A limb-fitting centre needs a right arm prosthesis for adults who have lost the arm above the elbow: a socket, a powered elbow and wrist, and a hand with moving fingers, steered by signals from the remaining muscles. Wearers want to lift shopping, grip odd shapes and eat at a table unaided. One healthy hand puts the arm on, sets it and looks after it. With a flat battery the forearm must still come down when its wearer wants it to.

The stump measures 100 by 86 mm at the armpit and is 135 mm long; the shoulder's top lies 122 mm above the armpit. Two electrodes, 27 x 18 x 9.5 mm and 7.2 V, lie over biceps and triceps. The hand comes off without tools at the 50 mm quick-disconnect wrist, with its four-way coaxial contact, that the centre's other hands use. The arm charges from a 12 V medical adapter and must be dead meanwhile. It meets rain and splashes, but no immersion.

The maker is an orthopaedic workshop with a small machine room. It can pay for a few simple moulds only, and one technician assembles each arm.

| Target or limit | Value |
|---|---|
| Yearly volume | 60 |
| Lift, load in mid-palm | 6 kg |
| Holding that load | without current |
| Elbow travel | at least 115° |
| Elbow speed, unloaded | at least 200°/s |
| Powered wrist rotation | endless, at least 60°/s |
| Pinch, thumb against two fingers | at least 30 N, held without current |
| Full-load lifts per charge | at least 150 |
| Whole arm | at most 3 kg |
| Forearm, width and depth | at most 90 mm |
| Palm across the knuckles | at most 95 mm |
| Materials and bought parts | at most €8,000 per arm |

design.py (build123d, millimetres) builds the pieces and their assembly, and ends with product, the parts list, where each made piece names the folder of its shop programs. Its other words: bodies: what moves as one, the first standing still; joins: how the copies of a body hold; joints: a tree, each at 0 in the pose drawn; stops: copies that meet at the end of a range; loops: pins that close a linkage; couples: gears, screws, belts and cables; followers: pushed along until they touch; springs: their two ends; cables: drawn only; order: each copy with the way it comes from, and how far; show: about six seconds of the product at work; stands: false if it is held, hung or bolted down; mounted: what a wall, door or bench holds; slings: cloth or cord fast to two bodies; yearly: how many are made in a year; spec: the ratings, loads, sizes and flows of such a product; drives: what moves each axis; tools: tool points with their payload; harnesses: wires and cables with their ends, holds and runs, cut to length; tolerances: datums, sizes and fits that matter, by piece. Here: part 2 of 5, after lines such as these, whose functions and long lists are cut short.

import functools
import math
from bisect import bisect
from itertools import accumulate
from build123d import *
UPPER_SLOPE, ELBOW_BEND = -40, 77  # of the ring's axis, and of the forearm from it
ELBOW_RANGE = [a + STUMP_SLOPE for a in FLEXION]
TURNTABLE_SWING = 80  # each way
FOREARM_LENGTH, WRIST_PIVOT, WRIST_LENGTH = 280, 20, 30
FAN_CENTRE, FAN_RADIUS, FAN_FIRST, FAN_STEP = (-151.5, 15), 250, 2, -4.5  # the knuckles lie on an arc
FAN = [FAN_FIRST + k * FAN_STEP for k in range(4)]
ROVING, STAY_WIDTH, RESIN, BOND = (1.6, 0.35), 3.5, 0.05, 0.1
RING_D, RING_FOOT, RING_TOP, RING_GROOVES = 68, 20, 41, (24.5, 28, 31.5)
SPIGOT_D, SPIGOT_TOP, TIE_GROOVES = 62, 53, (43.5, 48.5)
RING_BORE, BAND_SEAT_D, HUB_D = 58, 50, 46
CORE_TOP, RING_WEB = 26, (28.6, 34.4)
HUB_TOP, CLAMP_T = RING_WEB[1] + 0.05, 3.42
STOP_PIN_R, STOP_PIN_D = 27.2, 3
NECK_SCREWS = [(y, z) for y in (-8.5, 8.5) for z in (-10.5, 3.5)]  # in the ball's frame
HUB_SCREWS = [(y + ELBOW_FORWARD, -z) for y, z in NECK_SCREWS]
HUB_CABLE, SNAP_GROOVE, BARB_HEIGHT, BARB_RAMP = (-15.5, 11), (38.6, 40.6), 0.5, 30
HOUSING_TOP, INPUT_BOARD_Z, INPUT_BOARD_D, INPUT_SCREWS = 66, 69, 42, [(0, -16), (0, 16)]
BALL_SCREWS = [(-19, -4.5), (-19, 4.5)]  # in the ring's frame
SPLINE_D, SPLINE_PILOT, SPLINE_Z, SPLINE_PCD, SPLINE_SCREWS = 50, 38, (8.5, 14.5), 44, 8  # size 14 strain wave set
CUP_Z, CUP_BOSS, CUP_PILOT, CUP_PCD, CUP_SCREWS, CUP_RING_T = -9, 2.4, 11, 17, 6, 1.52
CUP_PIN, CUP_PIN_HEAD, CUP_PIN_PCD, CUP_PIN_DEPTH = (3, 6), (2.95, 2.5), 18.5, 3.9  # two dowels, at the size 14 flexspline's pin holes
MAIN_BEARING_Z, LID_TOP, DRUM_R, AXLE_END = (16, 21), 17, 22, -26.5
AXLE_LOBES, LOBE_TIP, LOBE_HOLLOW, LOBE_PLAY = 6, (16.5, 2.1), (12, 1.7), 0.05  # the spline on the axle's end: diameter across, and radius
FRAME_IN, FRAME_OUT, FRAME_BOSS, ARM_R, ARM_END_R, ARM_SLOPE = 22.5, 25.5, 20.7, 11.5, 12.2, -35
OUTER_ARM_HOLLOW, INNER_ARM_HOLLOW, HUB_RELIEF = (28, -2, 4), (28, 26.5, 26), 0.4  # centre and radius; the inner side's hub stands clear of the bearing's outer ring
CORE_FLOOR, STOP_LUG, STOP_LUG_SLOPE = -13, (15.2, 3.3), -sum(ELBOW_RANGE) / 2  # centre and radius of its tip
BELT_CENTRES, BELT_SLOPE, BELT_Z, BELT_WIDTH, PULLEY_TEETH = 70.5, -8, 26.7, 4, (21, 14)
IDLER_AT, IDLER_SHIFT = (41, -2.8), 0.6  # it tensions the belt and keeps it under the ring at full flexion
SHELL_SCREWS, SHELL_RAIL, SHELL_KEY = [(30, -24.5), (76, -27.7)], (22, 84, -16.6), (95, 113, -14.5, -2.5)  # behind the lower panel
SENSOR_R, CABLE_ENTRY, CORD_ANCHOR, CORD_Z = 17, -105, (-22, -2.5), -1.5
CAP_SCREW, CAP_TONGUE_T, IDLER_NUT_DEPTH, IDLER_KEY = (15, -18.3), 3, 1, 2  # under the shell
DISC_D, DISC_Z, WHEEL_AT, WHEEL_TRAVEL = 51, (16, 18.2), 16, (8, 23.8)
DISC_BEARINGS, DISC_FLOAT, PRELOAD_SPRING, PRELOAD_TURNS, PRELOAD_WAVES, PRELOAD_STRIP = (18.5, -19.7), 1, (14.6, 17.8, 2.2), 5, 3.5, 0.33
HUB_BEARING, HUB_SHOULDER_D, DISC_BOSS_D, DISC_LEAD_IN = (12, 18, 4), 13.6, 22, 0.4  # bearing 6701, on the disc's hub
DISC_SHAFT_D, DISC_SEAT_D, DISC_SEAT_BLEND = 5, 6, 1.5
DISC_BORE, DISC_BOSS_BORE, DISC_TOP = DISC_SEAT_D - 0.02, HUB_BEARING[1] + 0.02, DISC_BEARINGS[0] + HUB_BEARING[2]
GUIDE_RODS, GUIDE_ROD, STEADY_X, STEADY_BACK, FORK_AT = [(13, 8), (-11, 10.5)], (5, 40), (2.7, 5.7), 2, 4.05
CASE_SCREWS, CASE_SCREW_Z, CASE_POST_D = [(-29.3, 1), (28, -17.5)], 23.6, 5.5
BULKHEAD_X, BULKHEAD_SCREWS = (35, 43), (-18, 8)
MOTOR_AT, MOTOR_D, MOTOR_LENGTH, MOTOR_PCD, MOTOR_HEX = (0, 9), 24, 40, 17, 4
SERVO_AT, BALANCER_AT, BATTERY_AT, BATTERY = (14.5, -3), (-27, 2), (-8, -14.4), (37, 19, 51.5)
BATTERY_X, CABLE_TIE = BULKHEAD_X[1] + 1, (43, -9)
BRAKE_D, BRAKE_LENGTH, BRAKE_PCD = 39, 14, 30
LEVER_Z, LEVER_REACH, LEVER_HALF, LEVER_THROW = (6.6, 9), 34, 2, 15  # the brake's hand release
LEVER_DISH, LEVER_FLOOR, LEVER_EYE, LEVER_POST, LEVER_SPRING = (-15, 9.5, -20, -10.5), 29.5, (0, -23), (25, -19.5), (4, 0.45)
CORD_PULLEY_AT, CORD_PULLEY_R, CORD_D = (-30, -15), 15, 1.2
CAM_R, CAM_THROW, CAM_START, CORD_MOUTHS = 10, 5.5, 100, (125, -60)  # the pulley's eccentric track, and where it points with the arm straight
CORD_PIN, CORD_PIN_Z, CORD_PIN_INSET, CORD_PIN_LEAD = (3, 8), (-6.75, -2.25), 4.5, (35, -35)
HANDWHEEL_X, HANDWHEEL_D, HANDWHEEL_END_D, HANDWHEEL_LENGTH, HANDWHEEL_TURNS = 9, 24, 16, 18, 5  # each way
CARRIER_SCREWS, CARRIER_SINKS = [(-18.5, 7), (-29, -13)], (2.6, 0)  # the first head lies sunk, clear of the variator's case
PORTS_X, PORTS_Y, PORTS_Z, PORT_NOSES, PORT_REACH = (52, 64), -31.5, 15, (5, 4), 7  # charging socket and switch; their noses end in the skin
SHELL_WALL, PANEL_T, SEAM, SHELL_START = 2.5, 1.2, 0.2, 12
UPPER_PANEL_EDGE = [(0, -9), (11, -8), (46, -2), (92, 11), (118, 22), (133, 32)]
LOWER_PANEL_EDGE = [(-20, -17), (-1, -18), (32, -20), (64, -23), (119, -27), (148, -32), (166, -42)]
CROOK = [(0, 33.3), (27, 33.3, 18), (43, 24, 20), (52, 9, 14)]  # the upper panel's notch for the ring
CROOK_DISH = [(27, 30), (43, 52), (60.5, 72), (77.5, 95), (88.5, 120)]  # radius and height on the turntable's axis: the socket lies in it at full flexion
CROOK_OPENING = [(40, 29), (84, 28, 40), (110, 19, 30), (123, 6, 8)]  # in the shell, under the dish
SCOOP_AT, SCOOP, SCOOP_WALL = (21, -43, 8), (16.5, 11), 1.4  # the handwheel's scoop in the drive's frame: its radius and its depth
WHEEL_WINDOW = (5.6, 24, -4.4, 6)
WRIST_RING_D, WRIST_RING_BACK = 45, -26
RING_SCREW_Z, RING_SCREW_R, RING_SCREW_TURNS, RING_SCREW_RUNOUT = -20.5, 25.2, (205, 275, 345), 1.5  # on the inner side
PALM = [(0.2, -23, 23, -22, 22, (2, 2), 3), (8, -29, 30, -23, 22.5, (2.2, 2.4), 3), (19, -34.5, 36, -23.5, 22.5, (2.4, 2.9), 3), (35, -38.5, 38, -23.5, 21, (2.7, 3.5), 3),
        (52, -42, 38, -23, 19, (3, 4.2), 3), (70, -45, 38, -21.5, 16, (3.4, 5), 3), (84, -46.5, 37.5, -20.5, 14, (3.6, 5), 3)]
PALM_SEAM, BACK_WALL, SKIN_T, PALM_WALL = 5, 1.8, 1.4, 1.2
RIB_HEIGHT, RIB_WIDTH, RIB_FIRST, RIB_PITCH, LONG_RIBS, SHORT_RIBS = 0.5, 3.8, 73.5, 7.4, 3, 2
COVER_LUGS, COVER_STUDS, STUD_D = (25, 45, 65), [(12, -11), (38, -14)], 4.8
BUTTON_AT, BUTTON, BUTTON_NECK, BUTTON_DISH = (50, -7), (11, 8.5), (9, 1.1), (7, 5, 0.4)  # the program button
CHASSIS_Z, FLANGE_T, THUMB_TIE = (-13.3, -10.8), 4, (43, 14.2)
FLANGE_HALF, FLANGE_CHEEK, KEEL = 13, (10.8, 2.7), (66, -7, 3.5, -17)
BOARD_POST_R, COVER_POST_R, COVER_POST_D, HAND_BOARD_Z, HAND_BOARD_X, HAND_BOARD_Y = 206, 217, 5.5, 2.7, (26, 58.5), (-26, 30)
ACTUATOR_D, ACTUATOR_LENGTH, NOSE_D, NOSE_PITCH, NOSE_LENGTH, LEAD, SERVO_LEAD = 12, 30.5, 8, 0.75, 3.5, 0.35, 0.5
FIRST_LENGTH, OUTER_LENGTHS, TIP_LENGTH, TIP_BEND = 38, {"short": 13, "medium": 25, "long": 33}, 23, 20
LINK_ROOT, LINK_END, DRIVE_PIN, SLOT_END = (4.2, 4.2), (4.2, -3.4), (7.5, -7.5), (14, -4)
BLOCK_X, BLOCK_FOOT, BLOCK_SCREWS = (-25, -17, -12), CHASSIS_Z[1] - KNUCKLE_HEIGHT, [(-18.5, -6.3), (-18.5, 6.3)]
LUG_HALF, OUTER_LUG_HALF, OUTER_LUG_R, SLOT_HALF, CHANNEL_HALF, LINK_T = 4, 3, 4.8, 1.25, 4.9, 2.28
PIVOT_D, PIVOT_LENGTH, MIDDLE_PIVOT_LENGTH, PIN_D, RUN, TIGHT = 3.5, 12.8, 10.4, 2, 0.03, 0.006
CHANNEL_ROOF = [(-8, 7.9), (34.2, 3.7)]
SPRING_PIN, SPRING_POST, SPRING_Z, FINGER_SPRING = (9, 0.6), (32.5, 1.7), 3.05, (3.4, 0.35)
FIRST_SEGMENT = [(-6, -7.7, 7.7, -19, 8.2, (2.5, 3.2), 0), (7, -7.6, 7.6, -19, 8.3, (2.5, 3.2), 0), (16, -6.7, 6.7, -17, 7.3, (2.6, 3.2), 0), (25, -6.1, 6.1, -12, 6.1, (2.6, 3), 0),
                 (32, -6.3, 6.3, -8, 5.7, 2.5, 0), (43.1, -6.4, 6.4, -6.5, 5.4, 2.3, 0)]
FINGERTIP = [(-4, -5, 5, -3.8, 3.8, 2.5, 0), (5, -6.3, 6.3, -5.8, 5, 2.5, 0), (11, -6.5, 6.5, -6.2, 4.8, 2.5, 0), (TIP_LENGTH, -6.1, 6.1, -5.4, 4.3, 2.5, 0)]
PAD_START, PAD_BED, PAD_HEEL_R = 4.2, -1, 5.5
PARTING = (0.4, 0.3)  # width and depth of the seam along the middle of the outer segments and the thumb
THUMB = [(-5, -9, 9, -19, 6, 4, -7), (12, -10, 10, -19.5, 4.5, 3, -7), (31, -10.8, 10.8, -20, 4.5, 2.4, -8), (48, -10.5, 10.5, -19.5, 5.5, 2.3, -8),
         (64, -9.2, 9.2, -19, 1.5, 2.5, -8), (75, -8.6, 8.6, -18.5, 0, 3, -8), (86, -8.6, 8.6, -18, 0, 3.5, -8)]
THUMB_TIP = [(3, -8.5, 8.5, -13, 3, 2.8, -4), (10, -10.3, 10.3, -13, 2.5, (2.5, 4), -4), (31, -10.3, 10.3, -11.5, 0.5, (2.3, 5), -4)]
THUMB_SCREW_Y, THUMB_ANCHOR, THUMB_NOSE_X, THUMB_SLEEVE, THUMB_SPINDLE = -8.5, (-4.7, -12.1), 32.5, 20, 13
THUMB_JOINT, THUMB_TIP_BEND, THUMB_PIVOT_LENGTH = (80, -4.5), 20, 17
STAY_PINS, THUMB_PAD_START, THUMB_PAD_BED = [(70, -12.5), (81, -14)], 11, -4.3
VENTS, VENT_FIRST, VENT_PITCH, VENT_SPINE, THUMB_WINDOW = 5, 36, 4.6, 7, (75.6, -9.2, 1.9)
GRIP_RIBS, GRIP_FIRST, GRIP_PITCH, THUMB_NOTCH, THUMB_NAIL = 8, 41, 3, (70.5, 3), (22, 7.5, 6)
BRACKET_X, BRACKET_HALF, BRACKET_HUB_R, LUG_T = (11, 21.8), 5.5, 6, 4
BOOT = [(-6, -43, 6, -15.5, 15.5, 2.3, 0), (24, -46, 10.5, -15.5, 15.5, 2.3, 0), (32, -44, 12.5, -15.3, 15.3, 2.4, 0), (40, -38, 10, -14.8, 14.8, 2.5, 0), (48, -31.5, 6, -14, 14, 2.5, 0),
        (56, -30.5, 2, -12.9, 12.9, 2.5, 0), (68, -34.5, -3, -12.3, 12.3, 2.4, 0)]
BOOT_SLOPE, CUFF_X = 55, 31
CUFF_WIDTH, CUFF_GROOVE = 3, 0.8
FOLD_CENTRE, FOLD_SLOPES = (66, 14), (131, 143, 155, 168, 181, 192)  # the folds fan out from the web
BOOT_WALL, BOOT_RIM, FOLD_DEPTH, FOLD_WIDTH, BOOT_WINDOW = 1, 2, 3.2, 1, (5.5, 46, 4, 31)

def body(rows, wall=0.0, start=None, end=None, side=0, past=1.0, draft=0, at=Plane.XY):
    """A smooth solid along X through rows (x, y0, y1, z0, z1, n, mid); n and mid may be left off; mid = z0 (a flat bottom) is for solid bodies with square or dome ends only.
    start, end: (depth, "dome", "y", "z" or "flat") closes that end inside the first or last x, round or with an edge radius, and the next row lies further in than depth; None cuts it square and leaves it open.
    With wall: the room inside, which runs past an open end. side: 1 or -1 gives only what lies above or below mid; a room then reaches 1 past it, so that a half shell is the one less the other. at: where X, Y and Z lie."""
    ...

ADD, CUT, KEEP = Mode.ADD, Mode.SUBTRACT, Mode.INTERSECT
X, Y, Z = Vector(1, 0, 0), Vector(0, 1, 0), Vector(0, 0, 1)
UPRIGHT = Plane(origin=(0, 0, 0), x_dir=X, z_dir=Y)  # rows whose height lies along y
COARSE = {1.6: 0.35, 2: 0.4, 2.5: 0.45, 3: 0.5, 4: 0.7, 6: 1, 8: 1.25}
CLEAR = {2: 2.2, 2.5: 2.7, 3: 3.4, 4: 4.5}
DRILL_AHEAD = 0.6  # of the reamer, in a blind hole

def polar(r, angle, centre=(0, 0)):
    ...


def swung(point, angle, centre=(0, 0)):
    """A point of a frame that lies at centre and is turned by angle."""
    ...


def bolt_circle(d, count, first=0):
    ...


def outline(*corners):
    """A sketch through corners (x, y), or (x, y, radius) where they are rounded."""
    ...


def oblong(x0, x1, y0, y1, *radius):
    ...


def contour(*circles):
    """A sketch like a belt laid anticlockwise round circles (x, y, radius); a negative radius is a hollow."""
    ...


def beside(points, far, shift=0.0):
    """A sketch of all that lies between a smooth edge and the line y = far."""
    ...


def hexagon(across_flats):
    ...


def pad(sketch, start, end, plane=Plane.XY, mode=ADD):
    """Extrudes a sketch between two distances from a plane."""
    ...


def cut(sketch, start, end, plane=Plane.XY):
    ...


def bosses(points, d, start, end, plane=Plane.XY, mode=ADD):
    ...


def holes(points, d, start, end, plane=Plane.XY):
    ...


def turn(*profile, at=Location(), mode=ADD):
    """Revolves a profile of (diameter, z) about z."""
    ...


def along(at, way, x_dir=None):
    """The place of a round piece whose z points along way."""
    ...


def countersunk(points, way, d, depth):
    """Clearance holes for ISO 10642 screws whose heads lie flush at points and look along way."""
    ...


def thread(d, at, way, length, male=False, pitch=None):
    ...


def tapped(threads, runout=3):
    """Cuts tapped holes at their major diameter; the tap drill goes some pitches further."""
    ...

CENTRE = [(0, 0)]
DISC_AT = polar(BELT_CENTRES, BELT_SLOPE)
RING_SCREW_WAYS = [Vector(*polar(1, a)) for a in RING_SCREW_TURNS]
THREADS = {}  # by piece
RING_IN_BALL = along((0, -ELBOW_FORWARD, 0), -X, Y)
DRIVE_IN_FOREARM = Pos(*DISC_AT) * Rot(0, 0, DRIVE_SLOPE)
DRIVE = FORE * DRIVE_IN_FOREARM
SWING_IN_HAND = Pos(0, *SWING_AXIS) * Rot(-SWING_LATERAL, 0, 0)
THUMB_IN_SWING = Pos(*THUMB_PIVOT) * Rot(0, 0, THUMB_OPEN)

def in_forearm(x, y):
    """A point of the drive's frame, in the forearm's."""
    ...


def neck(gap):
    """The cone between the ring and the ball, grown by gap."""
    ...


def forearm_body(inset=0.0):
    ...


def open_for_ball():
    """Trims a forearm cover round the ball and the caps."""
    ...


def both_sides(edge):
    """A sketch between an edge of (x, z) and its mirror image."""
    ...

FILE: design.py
@functools.cache
def dished_forearm(inset=0.0):
    """The forearm, less the room that the socket sweeps on the turntable with the elbow fully bent."""
    line = [polar(inset, -38, p) for p in CROOK_DISH]
    with BuildPart(mode=Mode.PRIVATE) as dish:
        with BuildSketch(Plane.XZ):
            with BuildLine():
                Spline(*line)
                Polyline(line[-1], (0, line[-1][1]), (0, line[0][1]), line[0])
            make_face()
        revolve(axis=Axis.Z)
    return forearm_body(inset) - Rot(0, 0, -ELBOW_RANGE[1]) * RING_IN_BALL * Rot(0, 0, 180) * dish.part


def make_forearm_shell():
    (rear, front, top), (x0, x1, y0, y1) = SHELL_RAIL, SHELL_KEY
    with BuildPart() as recess:
        pad(beside(UPPER_PANEL_EDGE, 50), -50, 50)
        add(forearm_body(PANEL_T + BOND), mode=CUT)
    with BuildPart() as room:
        add(forearm_body(SHELL_WALL))
        for side in (1, -1):  # a rail and a pad lie on each frame side
            cut(oblong(rear, front, -30, top), side * (FRAME_OUT + BOND), side * 45)
            cut(oblong(x0 - 2, x1 + 3, y0 - 6, y1 + 6, 4), side * (FRAME_OUT + BOND), side * 45)
    with BuildPart() as part:
        add(forearm_body())
        add(room.part, mode=CUT)
        bosses(CENTRE, WRIST_RING_D + 3, FOREARM_LENGTH + WRIST_RING_BACK, FOREARM_LENGTH, Plane.YZ)  # the wrist ring's seat
        holes(CENTRE, WRIST_RING_D + 2 * BOND, FOREARM_LENGTH + WRIST_RING_BACK, FOREARM_LENGTH, Plane.YZ)
        add(recess.part, mode=CUT)
        cut(beside(LOWER_PANEL_EDGE, -70), -50, 50)
        open_for_ball()
        cut(outline((5, 2), (27, -2, 5), (52, 14, 8), (58, 40), (5, 40)), -50, 50)  # only the soft panel comes near ring and socket
        cut(both_sides(CROOK_OPENING), 10, 50, UPRIGHT)
        for side in (1, -1):
            pad(oblong(x0, x1, y0 + SEAM, y1 - SEAM, 4), FRAME_IN + 0.3 if side > 0 else BATTERY_AT[1] - BATTERY[1] / 2 - SEAM, side * SHELL_SCREW_Z)
            pad(contour((rear + 1, top - 1.5, 1), (*SHELL_SCREWS[0], 6), (*SHELL_SCREWS[1], 4.5), (front - 1, top - 1.5, 1)), side * FRAME_OUT, side * SHELL_SCREW_Z)
            countersunk([(x, y, side * SHELL_SCREW_Z) for x, y in SHELL_SCREWS], Z * side, 3, 3)
        pad(oblong(rear, front, top - 4.4, top - 1), FRAME_OUT + BOND, PULLEY_Z[1])
        cut(oblong(rear, front, top - 1.5, top + 1), FRAME_OUT, PULLEY_Z[1] + 0.4)  # the rail steps aside for the belt
        for out in RING_SCREW_WAYS:
            countersunk([(FOREARM_LENGTH + RING_SCREW_Z, out.X * RING_SCREW_R, out.Y * RING_SCREW_R)], (0, out.X, out.Y), 3, 4)
    return part.part


SHELL_SCREW_Z = FRAME_OUT + 3


def upper_panel_field():
    with BuildPart(mode=Mode.PRIVATE) as part:
        pad(beside(UPPER_PANEL_EDGE, 50, SEAM), -50, 50)
        cut(oblong(-5, SHELL_START, -20, 50), -50, 50)
        cut(both_sides(CROOK), -20, 50, UPRIGHT)
    return part.part


def make_upper_panel():
    with BuildPart() as part:
        add(dished_forearm())
        add(dished_forearm(PANEL_T), mode=CUT)
        add(upper_panel_field(), mode=KEEP)
    return part.part


PANEL_SEATS = [(sum(BULKHEAD_X) / 2, -34, -8), (66, -34.5, -8.5)]  # on the bulkhead and the carrier


def scoop(wall):
    radius, depth = SCOOP
    with BuildPart(mode=Mode.PRIVATE) as part:
        with BuildSketch(Plane.XZ):
            Ellipse(radius + wall, depth + wall)
            Rectangle(2 * radius, 2 * depth, align=Align.MIN, mode=KEEP)
        revolve(axis=Axis.Z)
    return DRIVE_IN_FOREARM * along(SCOOP_AT, Y, -Z) * part.part


def make_lower_panel():
    (x0, x1, z0, z1), underside = LEVER_DISH, Plane(DRIVE_IN_FOREARM * Location(Plane.XZ))
    with BuildPart() as room:
        add(forearm_body(SHELL_WALL))
        for seat in PANEL_SEATS:
            holes(CENTRE, 9, 0, 30, Plane(DRIVE_IN_FOREARM * along(seat, -Y)))
        cut(oblong(x0 - 1.5, x1 + 1.5, z0 - 1.5, z1 + 1.5, 5.5), LEVER_FLOOR - 1.8, 50, underside)
        add(scoop(SCOOP_WALL), mode=CUT)
    with BuildPart() as part:
        add(forearm_body())
        add(room.part, mode=CUT)
        pad(beside(LOWER_PANEL_EDGE, -70, -SEAM), -50, 50, mode=KEEP)
        open_for_ball()
        add(neck(0.7), mode=CUT)
        add(scoop(0), mode=CUT)
        add(DRIVE_IN_FOREARM * along((HANDWHEEL_X, *BALANCER_AT), X, Y) * barrel(0.5, HANDWHEEL_TURNS * COARSE[8]), mode=CUT)
        cut(oblong(*WHEEL_WINDOW, 5), -BALANCER_AT[0] + 5, 50, underside)  # blunts the lip where the handwheel's room comes through the skin
        cut(oblong(*LEVER_DISH, 4), LEVER_FLOOR, 50, underside)  # the brake's lever ends 3 below the skin, where only a fingertip reaches it
        slot = outline((LEVER_HALF, -25), (LEVER_HALF, -45), *[swung((-LEVER_HALF, y), -LEVER_THROW) for y in (-45, -25)])
        cut(slot, LEVER_Z[0] - 0.4, LEVER_Z[1] + 0.4, Plane(DRIVE_IN_FOREARM).offset(-FRAME_BOSS))  # for the brake's lever
        for seat in PANEL_SEATS:
            turn((0, 0), (CLEAR[3], 0), (CLEAR[3], 2), (6.2, 2), (6.2, 30), (0, 30), at=DRIVE_IN_FOREARM * along(seat, -Y), mode=CUT)
        for x, d in zip(PORTS_X, PORT_NOSES):
            holes(CENTRE, d + 2 * SEAM, 0, 20, Plane(DRIVE_IN_FOREARM * along((x, PORTS_Y, PORTS_Z), -Y)))
    return part.part


# ---------------------------------------------------------------- Hand covers
BETWEEN_FINGERS = [FAN[0] + FAN_STEP / 2, FAN[2] + FAN_STEP / 2]
COVER_POSTS = [polar(COVER_POST_R, a, FAN_CENTRE) for a in BETWEEN_FINGERS]
BOARD_POSTS = [polar(BOARD_POST_R, a, FAN_CENTRE) for a in BETWEEN_FINGERS]
SWITCH_TOP = HAND_BOARD_Z + 1.2 + 2.5  # the board, and a PTS810 switch


@functools.cache
def palm_body(inset=0.0):
    return body(PALM, inset)


def before_knuckles(x):
    """A sketch of all that lies beyond x in the fingers' frames."""
    corners = [polar((FAN_RADIUS + x) / math.cos(math.radians(FAN_STEP / 2)), a + FAN_STEP / 2, FAN_CENTRE) for a in FAN[:3]]
    return outline(swung((FAN_RADIUS + x, 30), FAN[0], FAN_CENTRE), *corners, swung((FAN_RADIUS + x, -30), FAN[3], FAN_CENTRE), (120, -60), (120, 50))


def make_back_cover():
    x, y = BUTTON_AT
    with BuildPart() as hollow:
        add(palm_body(BUTTON_NECK[1]))
        pad(oblong(x - BUTTON[0] - 2.5, x - BUTTON[0] + 3.5, y - 7, y + 7), 0, 30, mode=KEEP)
    with BuildPart() as dish:
        with BuildSketch(Plane.XY.offset(10)):
            with Locations(BUTTON_AT):
                Ellipse(*BUTTON_DISH[:2])
        extrude(amount=20)
        add(palm_body(BUTTON_DISH[2]), mode=CUT)
    with BuildPart() as room:
        add(palm_body(BACK_WALL))
        add(hollow.part)
        holes([BUTTON_AT], 3, SWITCH_TOP + 0.35, 30)  # the stem ends over the switch
        holes(COVER_POSTS, COVER_POST_D, 0, 30)
    with BuildPart() as part:
        add(palm_body())
        add(room.part, mode=CUT)
        add(dish.part, mode=CUT)
        cut(oblong(-5, 95, -60, 50), -40, PALM_SEAM)
        cut(before_knuckles(BLOCK_X[1] - SEAM), -40, 40)
        with BuildSketch(Plane.XY.offset(10)):  # a slit leaves the program button on a thin neck: about 4 N press it 0.6, and the switch then bears it
            with Locations(BUTTON_AT):
                Ellipse(*BUTTON)
                Ellipse(BUTTON[0] - 0.6, BUTTON[1] - 0.6, mode=CUT)
            add(oblong(x - 15, x, y - BUTTON_NECK[0] / 2, y + BUTTON_NECK[0] / 2), mode=CUT)
        extrude(amount=20, mode=CUT)
        bosses(COVER_POSTS, COVER_POST_D, CHASSIS_Z[1], PALM_SEAM)  # screwed from the palm
        holes(COVER_POSTS, 1.75, CHASSIS_Z[1], CHASSIS_Z[1] + 9.5)
    return part.part


def palm_field():
    """The palm's side of the seam, open for the fingers and the thumb."""
    with BuildPart(mode=Mode.PRIVATE) as part:
        pad(oblong(PALM[0][0] + BOND, 95, -55, 45), -40, PALM_SEAM - BOND)
        cut(before_knuckles(BLOCK_X[1] - SEAM), -40, 40)
        cut(oblong(*BOOT_WINDOW, 4), -40, CHASSIS_Z[0] + 1)
    return part.part


def make_palm_shell():
    # Carries the rubber cover
    with BuildPart() as room:
        add(palm_body(SKIN_T + BOND + PALM_WALL))
        holes(COVER_POSTS, 7.5, -30, CHASSIS_Z[0])
        holes(COVER_STUDS, 7.5, -30, KEEL[3] - 0.3)
    with BuildPart() as part:
        add(palm_body(SKIN_T + BOND))
        add(room.part, mode=CUT)
        add(palm_field(), mode=KEEP)
        holes(COVER_POSTS, 2.5, -30, 0)
        holes(COVER_POSTS + COVER_STUDS, STUD_D, -30, CHASSIS_Z[0] - 2.5)
        for x in COVER_LUGS:
            cut(oblong(x - 5.2, x + 5.2, 0.95, 3), -50, 50, Plane.XZ)
    return part.part


def ribbed_palm():
    with BuildPart(mode=Mode.PRIVATE) as ribs:
        for k in range(LONG_RIBS + SHORT_RIBS):
            x, y = RIB_FIRST - k * RIB_PITCH, -41.3 + 1.5 * k
            with BuildSketch(Plane.XY.offset(-3)):
                with BuildLine(mode=Mode.PRIVATE) as line:
                    if k < LONG_RIBS:
                        ThreePointArc((x - 11, y), (x, -6), (x, 42))
                    else:
                        ThreePointArc((x - 13, y), (x - 7.5, -21), (x - 2, -2))
                SlotArc(line.edge(), RIB_WIDTH)
            extrude(amount=-25)
        add(palm_body(-RIB_HEIGHT), mode=KEEP)
    return palm_body() + ribs.part


def palm_cover_room():
    """Four studs and six lugs button the cover on its shell, so that it peels off the two screws"""
    with BuildPart(mode=Mode.PRIVATE) as lugs:
        for x in COVER_LUGS:
            pad(oblong(x - 5, x + 5, 1, 2.8), -50, 50, Plane.XZ)
        add(palm_body(SKIN_T + 0.7), mode=CUT)
    with BuildPart(mode=Mode.PRIVATE) as part:
        add(palm_body(SKIN_T))
        add(lugs.part, mode=CUT)
        holes(COVER_POSTS + COVER_STUDS, STUD_D + 0.1, -30, KEEL[3] - 0.8)
    return part.part


def make_palm_cover():
    with BuildPart() as part:
        add(ribbed_palm())
        add(palm_cover_room(), mode=CUT)
        add(palm_field(), mode=KEEP)
    return part.part


@functools.cache
def boot_body(inset=0.0):
    return body(BOOT, inset, start=(22, "dome"), at=Plane(Rot(0, 0, BOOT_SLOPE)))

def pleats(wall):
    """The pleats' gaps, grown by wall; they run out toward the rim, and where the thumb comes near."""
    half = FOLD_WIDTH / 2 + wall
    with BuildPart(mode=Mode.PRIVATE) as thumb:
        add(body(THUMB[:4], wall - BOOT_WALL - 0.3, past=2 - wall, at=UPRIGHT))
        cut(Pos(wall, wall) * outline((-10, -30), (14, -30), (-10, 1)), -20, 20)
    with BuildPart(mode=Mode.PRIVATE) as part:
        for slope in FOLD_SLOPES:
            pad(Pos(*FOLD_CENTRE) * Rot(0, 0, slope) * oblong(8 - wall, 75, -half, half), -20, 20)
        add(boot_body(FOLD_DEPTH + wall), mode=CUT)
        add(THUMB_IN_SWING * thumb.part, mode=CUT)
        add(SWING_IN_HAND.inverse() * palm_body(wall - BOOT_RIM), mode=CUT)
    return part.part


def folded_boot():
    with BuildPart(mode=Mode.PRIVATE) as part:
        add(boot_body())
        cut(THUMB_IN_SWING * oblong(CUFF_X, 60, -27, 20), -20, 20)
        add(pleats(0), mode=CUT)
    return part.part


def boot_room():
    """The hollow, the groove in which the cuff closes, and the palm on which the rim lies."""
    with BuildPart(mode=Mode.PRIVATE) as part:
        add(boot_body(BOOT_WALL))
        add(pleats(BOOT_WALL), mode=CUT)
        cut(THUMB_IN_SWING * oblong(CUFF_X - CUFF_WIDTH, 60, -27, 20), -20, 20)
        add(THUMB_IN_SWING * body(THUMB[1:4], CUFF_GROOVE + 0.1, at=UPRIGHT))
        add(SWING_IN_HAND.inverse() * palm_body(-BOND))
    return part.part


def make_thumb_boot():
    # 40 Shore A. Each pleat opens by about 6; the four on the outer side give the 23 that the swing asks. The cuff is stretched over the thumb and snaps into its groove.
    with BuildPart() as part:
        add(folded_boot())
        add(boot_room(), mode=CUT)
    return part.part


# ---------------------------------------------------------------- Finger and thumb segments
def pivot_seat(at, length):
    """The bore for a pivot sleeve, with a seat for a screw head on each side."""
    holes([at], PIVOT_D, -10, 10)
    for side in (1, -1):
        holes([at], 5.1, side * length / 2, side * 10)


def make_first_segment():
    knuckle, middle = (0, 0), (FIRST_LENGTH, 0)
    with BuildPart() as channel:  # vaulted round the two return springs
        for x, roof in CHANNEL_ROOF:
            with BuildSketch(Plane.YZ.offset(x)):
                add(oblong(-16, roof, -CHANNEL_HALF, CHANNEL_HALF, FINGER_SPRING[0] / 2))
        loft(ruled=True)
        pad(oblong(-9, 8.8, 0.1 - CHANNEL_HALF, CHANNEL_HALF - 0.1, 0.8), 0, 12, UPRIGHT)
        for side in (1, -1):
            holes([knuckle], 6.8, side * (LUG_HALF + 0.15), side * 6)
    with BuildPart() as part:
        add(body(FIRST_SEGMENT, start=(5, "dome"), end=(6.3, "dome"), at=UPRIGHT))
        pad(contour((*knuckle, 4.6), (2.2, -6.3, -1.8), (*DRIVE_PIN, 3.4), (14, -5, 3.6), (25, -11, -8), (FIRST_LENGTH + 1, 0, 5), (FIRST_LENGTH + 2, 4, 3.5), (10, 5, 4.5)), -10, 10, mode=KEEP)
        add(channel.part, mode=CUT)
        with BuildSketch():  # the fork for the outer segment
            with Locations(middle):
                Circle(OUTER_LUG_R + 0.3)
            add(outline((33, -10), (46, -10), (46, 10), (35, 10), (35, 0), (33, 0)))
        extrude(amount=OUTER_LUG_HALF + 0.15, both=True, mode=CUT)
        pivot_seat(knuckle, PIVOT_LENGTH)
        pivot_seat(middle, MIDDLE_PIVOT_LENGTH)
        with BuildSketch():  # the return springs seat the drive pin at this slot's end; a knock folds the finger along it
            with BuildLine(mode=Mode.PRIVATE) as line:
                RadiusArc(DRIVE_PIN, SLOT_END, -27)
            SlotArc(line.edge(), PIN_D + 0.2)
        extrude(amount=10, both=True, mode=CUT)
        holes([SPRING_POST], 1.5 + BOND, -10, 10)
    return part.part


@functools.cache
def fingertip_body(inset=0.0):
    return body(FINGERTIP, inset, end=(6, "dome"), at=UPRIGHT)


def pad_field(inset=0.0):
    """A sketch of the finger pad's bed, rounded at its heel."""
    return oblong(PAD_START + inset, 35, inset - 7, 7 - inset, PAD_HEEL_R - inset)


def parting(sketch, *cores):
    """A seam in the middle plane: all of the sketch that lies outside the cores."""
    with BuildPart(mode=Mode.PRIVATE) as part:
        pad(sketch, -PARTING[0] / 2, PARTING[0] / 2)
        for core in cores:
            add(core, mode=CUT)
    return part.part


def tip_place(size):
    return Pos(OUTER_LENGTHS[size], 0) * Rot(0, 0, -TIP_BEND)


def outer_segment(size):
    length, place = OUTER_LENGTHS[size], tip_place(size)
    rows = [(6.6, -6.4, 6.4, -7.4, 5.4, 2.6, 0), (0.45 * length + 3, -6.8, 6.8, -6.6, 5.9, 2.6, 0), (length + 4, -6.6, 6.6, -5.6, 5.7, 2.6, 0)]
    rivets = [(10, 2), swung((0, 1.8), -TIP_BEND, (length, 0)), swung((17, 1.5), -TIP_BEND, (length, 0))]
    with BuildPart() as knuckle:  # crowned, so that it rounds off the first segment's end
        with BuildSketch(Plane.XZ):
            Ellipse(OUTER_LUG_R, FIRST_SEGMENT[-1][2])
            add(oblong(0, 10, -OUTER_LUG_HALF, OUTER_LUG_HALF), mode=KEEP)
        revolve(axis=Axis.Z)
    with BuildPart() as tip:
        add(fingertip_body())
        cut(pad_field(), -10, PAD_BED, UPRIGHT)
    with BuildPart() as part:
        add(body(rows, end=(4.5, "dome"), at=UPRIGHT))
        add(place * tip.part)
        add(parting(oblong(6, length + TIP_LENGTH - 5, -16, 8), body(rows, PARTING[1], end=(4.5, "dome"), at=UPRIGHT), place * fingertip_body(PARTING[1])), mode=CUT)
        cut(outline((6, -10), (16, -10), (16, -7.6), (6, -5.7)), -8, 8)  # the arched facet behind the joint
        add(knuckle.part)
        pad(contour((0, 0, 4), (*LINK_END, 2.8), (9, -3, 2), (8, 2.5, 2)), -OUTER_LUG_HALF, OUTER_LUG_HALF)
        cut(outline((-5, -10), (8.5, -10), (7.2, 0), (-5, 0)), -SLOT_HALF - 0.05, SLOT_HALF + 0.05)
        holes(CENTRE, PIVOT_D, -5, 5)
        holes([LINK_END], PIN_D - 0.02, -5, 5)
        for side in (1, -1):
            holes(rivets, 2.2, side * 4.6, side * 9)
    return part.part


def make_short_outer_segment():
    return outer_segment("short")


def make_medium_outer_segment():
    return outer_segment("medium")


def make_long_outer_segment():
    return outer_segment("long")


def make_finger_pad():
    with BuildPart() as part:
        add(fingertip_body())
        pad(pad_field(BOND), -10, PAD_BED, UPRIGHT, KEEP)
    return part.part


def make_thumb_body():
    seat = THUMB_NOSE_X + NOSE_LENGTH - THUMB_SLEEVE
    with BuildPart(mode=Mode.PRIVATE) as groove:
        pad(oblong(CUFF_X - CUFF_WIDTH - 0.05, CUFF_X + 0.05, -25, 10), -15, 15)
        add(body(THUMB[1:4], CUFF_GROOVE, at=UPRIGHT), mode=CUT)
    with BuildPart() as part:
        add(body(THUMB, at=UPRIGHT))
        add(groove.part, mode=CUT)
        pad(contour((0, 0, 3.8), (11, -20, 2), (71, -20, 2), (78, -12, -3), (*THUMB_JOINT, 4), (60, 6, 3), (12, 4, 3)), -12, 12, mode=KEEP)
        cut(oblong(-6, 8.6, -25, 10), -BRACKET_HALF - 0.15, BRACKET_HALF + 0.15)
        cut(oblong(74.5, 90, -25, 10), -6.15, 6.15)
        for side in (1, -1):
            holes([(0, 0), THUMB_JOINT], 6, side * THUMB_PIVOT_LENGTH / 2, side * 12)
        holes([(THUMB_SCREW_Y, 0)], 8, 0, seat, Plane.YZ)
        holes([(THUMB_SCREW_Y, 0)], ACTUATOR_D + 2 * BOND, seat, 90, Plane.YZ)
        cut(oblong(-17.5, -13, -1.7, 1.7, 1), 5, 80, Plane.YZ)  # the leads' channel
        cut(oblong(5, 21, -22, -16), -1.7, 1.7)
        cut(oblong(5, seat, -16, THUMB_SCREW_Y), -1.7, 1.7)  # the drive link swings in it
        for k in range(VENTS):
            x = VENT_FIRST + k * VENT_PITCH
            for side in (1, -1):
                cut(oblong(x - 1.4, x + 1.4, -5.5 + 0.6 * k, 10, 1.2), side * VENT_SPINE / 2, side * 12)
        for k in range(GRIP_RIBS):
            x = GRIP_FIRST + k * GRIP_PITCH
            cut(oblong(x - 0.6, x + 0.6, -25, -19.1 + 0.09 * k), -5, 5)
        cut(contour((THUMB_NOTCH[0], 0, THUMB_NOTCH[1]), (80, 0, THUMB_NOTCH[1])), THUMB_SCREW_Y, 10, UPRIGHT)
        cut(contour(THUMB_WINDOW, (THUMB_WINDOW[0] - 2, *THUMB_WINDOW[1:])), -12, 12)
        add(parting(oblong(CUFF_X - 1, THUMB_NOTCH[0], -1, 8), Pos(0, -PARTING[1]) * body(THUMB, at=UPRIGHT)), mode=CUT)
        holes([(0, 0), THUMB_JOINT], PIVOT_D, -10, 10)
        holes(STAY_PINS[:1], PIN_D - 0.02, -10, 10)
    return part.part


THUMB_TIP_PLACE = Pos(*THUMB_JOINT) * Rot(0, 0, -THUMB_TIP_BEND)
TIP_STAY_PIN = swung((STAY_PINS[1][0] - THUMB_JOINT[0], STAY_PINS[1][1] - THUMB_JOINT[1]), THUMB_TIP_BEND)


@functools.cache
def thumb_tip_body():
    return body(THUMB_TIP, end=(9, "dome"), at=UPRIGHT)


def make_thumb_tip():
    with BuildPart() as nail:
        with BuildSketch(UPRIGHT.offset(-3)):
            with Locations((THUMB_NAIL[0], 0)):
                Ellipse(*THUMB_NAIL[1:])
        extrude(amount=8)
        add(Pos(0, -0.4) * thumb_tip_body(), mode=CUT)
    with BuildPart() as part:
        add(thumb_tip_body())
        add(nail.part, mode=CUT)
        add(parting(oblong(4, THUMB_NAIL[0] + 5, -3.5, 8), Pos(0, -0.6) * thumb_tip_body()), mode=CUT)
        cut(oblong(-5, 4.4, -20, 10), -12, 12)
        pad(contour((0, 0, 3.6), (*TIP_STAY_PIN, 3.2), (7, -2, 2)), -6, 6)
        cut(oblong(THUMB_PAD_START, 40, -20, THUMB_PAD_BED), -12, 12)
        cut(oblong(-5, 7.5, -20, -4.5), -SLOT_HALF, SLOT_HALF)
        holes(CENTRE, PIVOT_D, -10, 10)
        holes([TIP_STAY_PIN], PIN_D - 0.02, -10, 10)
        for side in (1, -1):
            holes([(9, -2), (22, -2.7)], 2.2, side * 7.8, side * 12)
    return part.part


def make_thumb_pad():
    with BuildPart() as part:
        add(thumb_tip_body())
        pad(oblong(THUMB_PAD_START + BOND, 40, -20, THUMB_PAD_BED), -12, 12, mode=KEEP)
    return part.part


# ---------------------------------------------------------------- Turntable
FRICTION_WAY = Vector(*polar(1, 100), 0)  # on the inner side
FRICTION_AT = FRICTION_WAY * (RING_D / 2) + Z * (sum(RING_WEB) / 2)
STOP_PIN = polar(STOP_PIN_R, 180)  # behind, since the load bears on the clamp plate in front
THREADS["Lamination ring"] = [thread(4, FRICTION_AT, -FRICTION_WAY, 9.5)]


def grooves(d, depth, width, starts):
    return [p for z in starts for p in [(d, z), (d - 2 * depth, z), (d - 2 * depth, z + width), (d, z + width)]]


def make_lamination_ring():
    low, high = RING_WEB
    with BuildPart() as part:
        turn((63, RING_FOOT + 0.8), (64.6, RING_FOOT), (RING_D - 1, RING_FOOT), (RING_D, RING_FOOT + 0.5), *grooves(RING_D, 0.8, 0.9, RING_GROOVES), (RING_D, RING_TOP), (SPIGOT_D, RING_TOP),
             *grooves(SPIGOT_D, 0.8, 2, TIE_GROOVES), (SPIGOT_D, SPIGOT_TOP - 0.5), (SPIGOT_D - 1, SPIGOT_TOP), (RING_BORE + 1, SPIGOT_TOP), (RING_BORE, SPIGOT_TOP - 0.5),
             *grooves(RING_BORE, -0.8, SNAP_GROOVE[0] - SNAP_GROOVE[1], SNAP_GROOVE[1:]),
             (RING_BORE, high), (BAND_SEAT_D, high), (BAND_SEAT_D, low + 0.4), (BAND_SEAT_D + 0.8, low), (63, low))
        tapped(THREADS["Lamination ring"])
        holes([STOP_PIN], STOP_PIN_D - 0.02, low, high)
    return part.part


def make_friction_band():
    # Drawn closed: the set screw squeezes it on the hub
    with BuildPart() as part:
        turn((HUB_D, 0), (BAND_SEAT_D - 0.04, 0), (BAND_SEAT_D - 0.04, 5.7), (HUB_D, 5.7))
        cut(oblong(-1.6, 1.6, 20, 30), 0, 6)
    return part.part


def make_turntable_hub():
    # Inside the ring
    shoulder = RING_WEB[0] - 0.05
    with BuildPart() as part:
        turn((0, CORE_TOP), (RING_BORE - 0.6, CORE_TOP), (RING_BORE, CORE_TOP + 0.3), (RING_BORE, shoulder), (HUB_D, shoulder), (HUB_D, HUB_TOP - 0.5), (HUB_D - 1, HUB_TOP), (0, HUB_TOP))
        holes(HUB_SCREWS, CLEAR[4], CORE_TOP, HUB_TOP)
        holes([HUB_CABLE], 6, CORE_TOP, HUB_TOP)
        holes(BALL_SCREWS, 2.4, CORE_TOP, HUB_TOP)
        holes(BALL_SCREWS, 4.6, CORE_TOP + 2.5, HUB_TOP)
    return part.part


def make_clamp_plate():
    # Its notch ends the turntable's travel on the stop pin
    half = TURNTABLE_SWING + math.degrees(math.asin(STOP_PIN_D / 2 / STOP_PIN_R))
    with BuildPart() as part:
        with BuildSketch():
            Circle(RING_BORE / 2 - 0.4)
            with BuildLine(mode=Mode.PRIVATE) as track:
                CenterArc((0, 0), STOP_PIN_R, 180 - half, 2 * half)
            trace(track.line, STOP_PIN_D + 0.6, mode=CUT)
        extrude(amount=CLAMP_T)
        holes(HUB_SCREWS, CLEAR[4], 0, CLAMP_T)
        holes([HUB_CABLE], 7, 0, CLAMP_T)
    return part.part


def make_input_housing():
    # Twelve fingers click into a groove of the ring; their beads slope both ways, so that about 50 N push it in or pull it out
    foot, slope, crest = SNAP_GROOVE[0] - 0.4, math.tan(math.radians(BARB_RAMP)), RING_BORE + 2 * BARB_HEIGHT
    ledge = SNAP_GROOVE[1] - BARB_HEIGHT / slope
    with BuildPart() as part:
        turn((RING_BORE - 3, foot), (RING_BORE - 0.6, foot), (crest, ledge - 0.2), (crest, ledge), (RING_BORE - 2 * BOND, SNAP_GROOVE[1] + BOND / slope),
             (RING_BORE - 2 * BOND, SPIGOT_TOP), (RING_BORE + 3, SPIGOT_TOP), (RING_BORE + 3, SPIGOT_TOP + 1.5),
             (INPUT_BOARD_D + 4, HOUSING_TOP), (INPUT_BOARD_D + 4, INPUT_BOARD_Z + 2), (INPUT_BOARD_D + 1, INPUT_BOARD_Z + 2), (INPUT_BOARD_D + 1, HOUSING_TOP), (6, HOUSING_TOP),
             (6, HOUSING_TOP - 1.5), (INPUT_BOARD_D + 2, HOUSING_TOP - 1.5), (RING_BORE - 3, SPIGOT_TOP + 3))
        for k in range(6):
            cut(Rot(0, 0, 15 + 30 * k) * oblong(-31, 31, -0.6, 0.6), foot, SPIGOT_TOP - 1)
        bosses(INPUT_SCREWS, 5.5, INPUT_BOARD_Z - 7, INPUT_BOARD_Z)
        holes(INPUT_SCREWS, 1.75, INPUT_BOARD_Z - 7, INPUT_BOARD_Z)
    return part.part


def make_input_board():
    with BuildPart() as part:
        bosses(CENTRE, INPUT_BOARD_D, 0, 1.6)
        holes(CENTRE, 7, 0, 1.6)
        holes(INPUT_SCREWS, 2.7, 0, 1.6)
    return part.part


# ---------------------------------------------------------------- Elbow joint; the ball and the forearm hide it
SPLINE_HOLES, CUP_HOLES = bolt_circle(SPLINE_PCD, SPLINE_SCREWS), bolt_circle(CUP_PCD, CUP_SCREWS)
CUP_PINS, CUP_PIN_HOLE = bolt_circle(CUP_PIN_PCD, 2, 180 / CUP_SCREWS), CUP_PIN[0] - 0.02
CORE_BACK, NECK_HALF = -15.5, 14
ANCHOR_AT = (CORD_ANCHOR[0], NECK_HALF, CORD_ANCHOR[1])  # a shoulder screw carries the eye of the balancer's cord
THREADS["Elbow core"] = [*[thread(3, (*p, SPLINE_Z[0]), -Z, 6.3) for p in SPLINE_HOLES], *[thread(4, (-CORE_TOP, y, z), X, 11) for y, z in NECK_SCREWS], thread(3, ANCHOR_AT, -Y, 6)]
THREADS["Elbow axle"] = [*[thread(4, (*p, CUP_Z), -Z, 5.15) for p in CUP_HOLES], thread(3, (0, 0, AXLE_END), Z, 7)]


def stop_pockets():
    """What the axle's two lugs sweep; the lands between are the elbow's stops."""
    half = 90 - (ELBOW_RANGE[1] - ELBOW_RANGE[0]) / 2
    apex = (0, STOP_LUG[1] / math.sin(math.radians(half)))
    with BuildSketch(mode=Mode.PRIVATE) as sketch:
        with Locations(Rot(0, 0, 90)):
            Circle(SPLINE_PILOT / 2 - 0.1)
        for a in (0, 180):
            add(Rot(0, 0, a) * outline(apex, polar(20, 90 - half, apex), polar(20, 90 + half, apex)), mode=CUT)
        fillet(sketch.vertices().sort_by_distance((0, 0, 0))[2:], STOP_LUG[1])
        Circle(13.2)
    return sketch.sketch


def make_elbow_core():
    (inner, outer), lands = MAIN_BEARING_Z, CUP_Z - 0.3
    with BuildPart() as part:
        for radius, height in ((SPLINE_D / 2, SPLINE_Z[0]), (DRUM_R, CORE_BACK)):  # the gear's flange and the balancer's drum
            with BuildSketch() as sketch:
                Circle(radius)
                add(oblong(-CORE_TOP, 0, -NECK_HALF, NECK_HALF))
                fillet(sketch.vertices().group_by(Axis.X)[1], 5)
            extrude(amount=height)
        bosses(CENTRE, 30, -outer, CORE_BACK)
        turn((0, -outer), (26 - TIGHT, -outer), (26 - TIGHT, -inner), (24, -inner), (24, lands), (SPLINE_PILOT, lands), (SPLINE_PILOT, SPLINE_Z[0]), (0, SPLINE_Z[0]), mode=CUT)  # seat of bearing 6803
        cut(stop_pockets(), CORE_FLOOR, lands)
        tapped(THREADS["Elbow core"])
    return part.part


def make_core_lid():
    inner, outer = MAIN_BEARING_Z
    foot = SPLINE_Z[1]
    with BuildPart() as part:
        # The skirt centres it on the circular spline, 50 h6
        turn((37, foot), (SPLINE_D, foot), (SPLINE_D, foot - 2), (SPLINE_D + 1.7, foot - 2), (SPLINE_D + 1.7, LID_TOP), (30, LID_TOP), (30, outer - 0.4), (29.2, outer), (26.8, outer),
             (26 - TIGHT, outer - 0.4), (26 - TIGHT, inner), (24, inner), (24, foot + 0.3), (37, foot + 0.3))  # seat of bearing 6803
        holes(SPLINE_HOLES, CLEAR[3], foot, LID_TOP)
    return part.part


def axle_spline(play=0.0):
    """Round lobes, which carry the elbow's whole torque from the axle into the inner frame side."""
    (outer, tip), (inner, hollow) = LOBE_TIP, LOBE_HOLLOW
    tips, hollows = bolt_circle(outer - 2 * tip, AXLE_LOBES, -180 / AXLE_LOBES), bolt_circle(inner + 2 * hollow, AXLE_LOBES)
    return contour(*[circle for a, b in zip(tips, hollows) for circle in ((*a, tip - play / 2), (*b, -hollow - play / 2))])


def make_elbow_axle():
    inner, outer = MAIN_BEARING_Z
    with BuildPart() as part:
        turn((0, -outer), (16.6, -outer), (17, 0.3 - outer), (17, -inner), (19.5, -inner), (19.5, 0.4 - inner), (23, 0.4 - inner), (23, CORE_FLOOR + 0.3),
             (20, CORE_FLOOR + 0.3), (20, CUP_Z), (CUP_PILOT - TIGHT, CUP_Z), (CUP_PILOT - TIGHT, CUP_Z + 2), (9.2, CUP_Z + 2), (9.2, CUP_Z), (9 + TIGHT, CUP_Z - 0.3),  # spigot for the flexspline, 11 H6
             (9 + TIGHT, CUP_Z - 4), (7.6, CUP_Z - 4), (7.6, CUP_Z - 5), (0, CUP_Z - 5))  # journal for bearing 6803; bearing 684 slides in with the input shaft
        pad(axle_spline(LOBE_PLAY), AXLE_END, -outer)
        with BuildSketch(mode=Mode.PRIVATE) as lugs:
            add(contour(*[(side * STOP_LUG[0], 0, STOP_LUG[1]) for side in (1, -1)]))
            Circle(23.2 / 2)
            fillet(lugs.vertices().filter_by(lambda v: abs(v.Y) > 1).sort_by_distance((0, 0, 0))[:4], 1.3)
            Circle(CUP_PILOT / 2 + 0.5, mode=CUT)
        pad(Rot(0, 0, STOP_LUG_SLOPE) * lugs.sketch, CORE_FLOOR + 0.3, CUP_Z)
        holes(CUP_PINS, CUP_PIN_HOLE, CUP_Z - CUP_PIN_DEPTH, CUP_Z)
        holes(CUP_PINS, CUP_PIN[0] - 0.2, CUP_Z - CUP_PIN_DEPTH - DRILL_AHEAD, CUP_Z)
        tapped(THREADS["Elbow axle"][:-1], 1.5)  # flat-bottomed, to stay inside the flange
        tapped(THREADS["Elbow axle"][-1:])
    return part.part


def make_cup_ring():
    # Spreads the screws' force over the flexspline's boss, and covers the dowels
    with BuildPart() as part:
        bosses(CENTRE, 24.5, 0, CUP_RING_T)
        holes(CENTRE, 9.3, 0, CUP_RING_T)
        holes(CUP_HOLES, CLEAR[4], 0, CUP_RING_T)
    return part.part


def make_axle_washer():
    with BuildPart() as part:
        turn((0, 0), (20, 0), (20, 1), (18, 2), (0, 2))
        countersunk([(0, 0, 2)], Z, 3, 2)
    return part.part


PULLEY_Z = (BELT_Z - 0.8, BELT_Z + BELT_WIDTH + 0.8)
INPUT_BEARING_Z = FRAME_OUT - 6


def make_input_shaft():
    end = PULLEY_Z[1]
    with BuildPart() as part:
        turn((0, CUP_Z - 4), (3.4, CUP_Z - 4), (4 + TIGHT, CUP_Z - 3.7), (4 + TIGHT, CUP_Z), (5.4, CUP_Z), (6 - RUN, CUP_Z + 0.3), (6 - RUN, INPUT_BEARING_Z),
             (5 - RUN, INPUT_BEARING_Z), (5 - RUN, end - 0.3), (4.4, end), (0, end))  # journals for bearings 684 and 685
        cut(oblong(2.5, 4, -3, 3), -2, 5)  # flat for the wave generator's set screw
        cut(oblong(2, 4, -3, 3), FRAME_OUT, end)  # flat for the pulley
    return part.part


SPACER_AT = in_forearm(*CORD_PULLEY_AT)
FRAME_SCREWS = [*[in_forearm(sum(BULKHEAD_X) / 2, y) for y in BULKHEAD_SCREWS], SPACER_AT]
BRAKE_HOLES = bolt_circle(BRAKE_PCD, 3, 30)
SENSOR_AT = polar(SENSOR_R, ARM_SLOPE)
THREADS["Outer frame side"] = [thread(3, (*p, FRAME_OUT), -Z, FRAME_OUT - FRAME_IN) for p in (*SHELL_SCREWS, CAP_SCREW)]
THREADS["Inner frame side"] = [thread(3, (*p, -FRAME_OUT), Z, FRAME_OUT - FRAME_IN) for p in (*SHELL_SCREWS, CAP_SCREW)]


def frame_outline(hollow):
    """The arm dips, so that it passes under the ring at full flexion; the shell's key slides into the fork in front."""
    end = BULKHEAD_X[1] - 4.5
    plate = contour((0, 0, ARM_END_R), (*polar(24, ARM_SLOPE + 1), ARM_R), (45, -26, 11.3), (*in_forearm(end, -19), 4.5), (*in_forearm(end, 10), 4.5), (80, 12, 3.5), (58, 9, 4), (*hollow[:2], -hollow[2]))
    return plate - oblong(SHELL_KEY[0] - 1, 130, *SHELL_KEY[2:], 4.2)


def make_outer_frame_side():
    inner, outer = MAIN_BEARING_Z
    with BuildPart() as part:
        pad(frame_outline(OUTER_ARM_HOLLOW), FRAME_IN, FRAME_OUT)
        bosses(CENTRE, 19.5, outer, FRAME_IN)
        bosses(CENTRE, 17 - RUN, inner, outer)  # journal for bearing 6803; no press reaches it, so it is bonded
        bosses([DISC_AT], DISC_BOSS_D, DISC_BEARINGS[0], FRAME_IN)
        holes(CENTRE, 11 - TIGHT, inner, INPUT_BEARING_Z + 5)  # seat of bearing 685
        holes(CENTRE, 9.6, inner, FRAME_OUT)
        holes([DISC_AT], DISC_BOSS_BORE, inner, DISC_TOP + PRELOAD_SPRING[2])  # bearing 6701 slides in it on a dry PTFE film, under the wave spring
        turn((0, 0), (DISC_BOSS_BORE + 2 * DISC_LEAD_IN, 0), (DISC_BOSS_BORE, DISC_LEAD_IN), (0, DISC_LEAD_IN), at=Pos(*DISC_AT, DISC_BEARINGS[0]), mode=CUT)
        holes([DISC_AT], 6, inner, FRAME_OUT)
        cut(contour(*[(*polar(IDLER_SHIFT, a, IDLER_AT), 1.6) for a in (90, 270)]), FRAME_IN, FRAME_OUT)
        cut(Pos(*IDLER_AT) * oblong(-2.8, 2.8, -4, 4, 1.2), FRAME_IN, FRAME_IN + IDLER_NUT_DEPTH)  # the idler's nut slides in it, and can't turn
        holes([in_forearm(*p) for p in CASE_SCREWS], 2.4, FRAME_IN, FRAME_OUT)
        holes([in_forearm(*p) for p in CASE_SCREWS], 4.5, CASE_SCREW_Z, FRAME_OUT)
        countersunk([(*p, FRAME_OUT) for p in FRAME_SCREWS], Z, 3, 3)
        tapped(THREADS["Outer frame side"])
    return part.part


def make_inner_frame_side():
    with BuildPart() as part:
        pad(frame_outline(INNER_ARM_HOLLOW), -FRAME_OUT, -FRAME_IN)
        bosses(CENTRE, 2 * ARM_END_R, -FRAME_IN, -MAIN_BEARING_Z[1] - HUB_RELIEF)
        bosses(CENTRE, 19.5, -FRAME_IN, -MAIN_BEARING_Z[1])
        bosses(CENTRE, 2 * (ARM_R - SEAM), AXLE_END - 0.1, -FRAME_OUT)  # inside the cap's skirt
        bosses([DISC_AT], BRAKE_PCD + 6, -FRAME_IN, -FRAME_BOSS)
        cut(axle_spline(), -30, -20)
        holes([DISC_AT], 9 + TIGHT, DISC_BEARINGS[1] - 4 - DISC_FLOAT, -FRAME_BOSS)  # bearing 684 slides in it as the tyre wears
        holes([DISC_AT], 7.6, -FRAME_OUT, -FRAME_BOSS)
        holes([polar(3.5, a, CABLE_TIE) for a in (90, 270)], 3, -FRAME_OUT, -FRAME_IN)
        holes([SENSOR_AT], 6.1, -FRAME_OUT, -FRAME_IN)
        holes([in_forearm(*LEVER_POST)], 2.98, -FRAME_OUT, -FRAME_IN)
        countersunk([(*p, -FRAME_OUT) for p in FRAME_SCREWS], -Z, 3, 3)
        countersunk([(*in_forearm(*p), -FRAME_OUT) for p in BRAKE_HOLES], -Z, 2.5, 5)
        tapped(THREADS["Inner frame side"])
    return part.part


THREADS["Idler stud"] = [thread(3, (0, 0, -5.4), Z, 3.9, male=True)]
IDLER_Z = BELT_Z - FRAME_OUT


def make_idler_stud():
    # A hexagon key pushes it against the belt and screws it tight in its captive nut
    top = IDLER_Z + 4
    with BuildPart() as part:
        turn((0, -5.4), (2.4, -5.4), (3, -5.1), (3, -1.5), (2.3, -1.5), (2.3, -0.5), (3, -0.5), (3, 0), (7, 0), (7, IDLER_Z - 0.3), (5.4, IDLER_Z - 0.3), (5.4, IDLER_Z),
             (4 - RUN, IDLER_Z), (4 - RUN, top - 0.3), (3.4, top), (IDLER_KEY, top), (IDLER_KEY, top - 3.3), (0, top - 3.3))  # journal for bearing 604
        cut(hexagon(IDLER_KEY + 0.05), top - 2.5, top)
    return part.part


THREADS["Frame spacer"] = [thread(3, (0, 0, side * FRAME_IN), -Z * side, 6) for side in (1, -1)]


def make_frame_spacer():
    # Also the cord pulley's axle
    with BuildPart() as part:
        turn((0, -FRAME_IN), (7.4, -FRAME_IN), (8, 0.3 - FRAME_IN), (8, CORD_Z - 2.1), (6, CORD_Z - 2.1), (6, FRAME_IN - 0.3), (5.4, FRAME_IN), (0, FRAME_IN))
        tapped(THREADS["Frame spacer"])
    return part.part


CAM_RATE = (DRUM_R + CORD_D / 2) / CORD_PULLEY_R
CAM = DRIVE * Pos(*CORD_PULLEY_AT) * Rot(0, 0, CAM_START + CAM_RATE * (ELBOW_BEND - ELBOW_RANGE[0]))
TRACKS = [((0, 0), CORD_PULLEY_R, CORD_Z), ((CAM_THROW, 0), CAM_R, BALANCER_AT[1])]
CORD_PINS = [polar(r - CORD_PIN_INSET, mouth + lead, centre) for (centre, r, _), mouth, lead in zip(TRACKS, CORD_MOUTHS, CORD_PIN_LEAD)]

def make_cord_pulley():
    # The elbow's cord lies on the round track, the spring's on the eccentric one, whose lever grows from 4.5 to 15.5 as the forearm rises.
    # At 15, 45, 90 and 120 degrees of flexion it lifts with 1.3, 1.8, 2.6 and 2.2 N m; forearm and hand weigh 0.7, 1.9, 2.7 and 2.3. The handwheel trims by 0.4 each way.
    end = FRAME_IN - 0.3
    with BuildPart() as part:
        for centre, r, z in TRACKS:
            rim = 2 * (r + CORD_D)
            turn((0, z - 1.75), (rim, z - 1.75), *grooves(rim, 1.5 * CORD_D, 1.5, [z - 0.75]), (rim, z + 1.75), (0, z + 1.75), at=Pos(*centre))
        bosses(CENTRE, 8.4, BALANCER_AT[1] + 1.75, end)
        for (centre, r, z), mouth, pin, foot in zip(TRACKS, CORD_MOUTHS, CORD_PINS, CORD_PIN_Z):  # each cord's spliced eye lies in a pocket, round a pin that is borne at both ends
            bosses([pin], 7, foot, foot + CORD_PIN[1])
            cut(contour((*pin, CORD_PIN[0] / 2 + CORD_D + 0.2), (*polar(r, mouth, centre), 2.2)), z - 0.75, z + 0.75)
            holes([pin], CORD_PIN[0] - 0.02, foot - 2, foot + CORD_PIN[1])
        holes(CENTRE, 6 + RUN, CORD_Z - 2, end)
    return part.part


# ---------------------------------------------------------------- Variator and balancer
MOTOR_HOLES = [polar(MOTOR_PCD / 2, a, MOTOR_AT) for a in (90, 210, 330)]
THREADS["Bulkhead"] = [*[thread(3, (sum(BULKHEAD_X) / 2, y, side * FRAME_IN), -Z * side, 6) for y in BULKHEAD_SCREWS for side in (1, -1)],
                       thread(8, (BULKHEAD_X[0], *BALANCER_AT), X, 8), thread(NOSE_D, (BULKHEAD_X[0], *SERVO_AT), X, 8, pitch=NOSE_PITCH), thread(3, PANEL_SEATS[0], Y, 7)]


def make_bulkhead():
    near, far = BULKHEAD_X
    with BuildPart() as part:
        pad(outline((-24, -FRAME_IN), (14, -FRAME_IN), (22, -10, 4), (22, 10, 4), (14, FRAME_IN), (-24, FRAME_IN), (-34, 12.5, 3), (-34, -12.5, 3)), near, far, Plane.YZ)
        holes([MOTOR_AT], 10, near, far, Plane.YZ)
        countersunk([(near, *p) for p in MOTOR_HOLES], -X, 2.5, 8)
        holes(CARRIER_SCREWS, 3.2, near, far, Plane.YZ)
        holes(CARRIER_SCREWS[:1], 6, near, near + CARRIER_SINKS[0], Plane.YZ)
        holes(GUIDE_RODS, GUIDE_ROD[0] - 0.02, near, far, Plane.YZ)
        cut(oblong(-13.5, 3.5, -18, -8, 4), near, far, Plane.YZ)
        tapped(THREADS["Bulkhead"])
    return part.part


def make_steady_plate():
    # Bears the far end of the motor's shaft. It slips over the ends of the two guide rods, and two screws hold it, so that the wheel can be changed
    thick = STEADY_X[1] - STEADY_X[0]
    with BuildPart() as part:
        for rod in GUIDE_RODS:
            pad(contour((*MOTOR_AT, 4.8), (*rod, 4)), 0, thick)
        bosses(GUIDE_RODS, 8, -STEADY_BACK, 0)
        holes(GUIDE_RODS, GUIDE_ROD[0] + RUN, 0, thick)
        holes(GUIDE_RODS, CLEAR[3], -STEADY_BACK, 0)
        holes([MOTOR_AT], 7 - 0.01, 0, thick)  # seat of bearing 683
    return part.part


BRAKE_TOP = BRAKE_LENGTH - FRAME_BOSS
BRAKE_GAP, BRAKE_FLAT, BRAKE_FLAT_END = 0.1, 2.1, BRAKE_TOP + DISC_FLOAT + 1


def make_disc_shaft():
    # From tempered bar; blackened and waxed dry, not oiled. The disc's seat is thicker than the shaft and blends into it, so that the press fit makes no notch where it bends most
    lower, face, end = DISC_BEARINGS[1], DISC_Z[0], PULLEY_Z[1]
    steps = [(DISC_SEAT_D, DISC_TOP - 0.5), (DISC_SEAT_D - 0.6, DISC_TOP), (4 - RUN, DISC_TOP), (4 - RUN, end - 0.3), (3.4, end), (0, end),
             (0, lower - 4), (3.4, lower - 4), (4 + TIGHT, lower - 3.7), (4 + TIGHT, lower), (DISC_SHAFT_D, lower)]  # journal for bearing 684
    with BuildPart() as part:
        with BuildSketch(Plane.XZ):
            with BuildLine():
                blend = TangentArc((DISC_SHAFT_D / 2, face - DISC_SEAT_BLEND), (DISC_SEAT_D / 2, face), tangent=(0, 1))
                Polyline(blend @ 1, *[(d / 2, z) for d, z in steps], blend @ 0)
            make_face()
        revolve(axis=Axis.Z)
        cut(oblong(BRAKE_FLAT, 4, -3, 3), lower, BRAKE_FLAT_END)  # the brake's hub slides on this flat
        cut(oblong(1.5, 4, -3, 3), FRAME_OUT, end)  # flat for the pulley
    return part.part
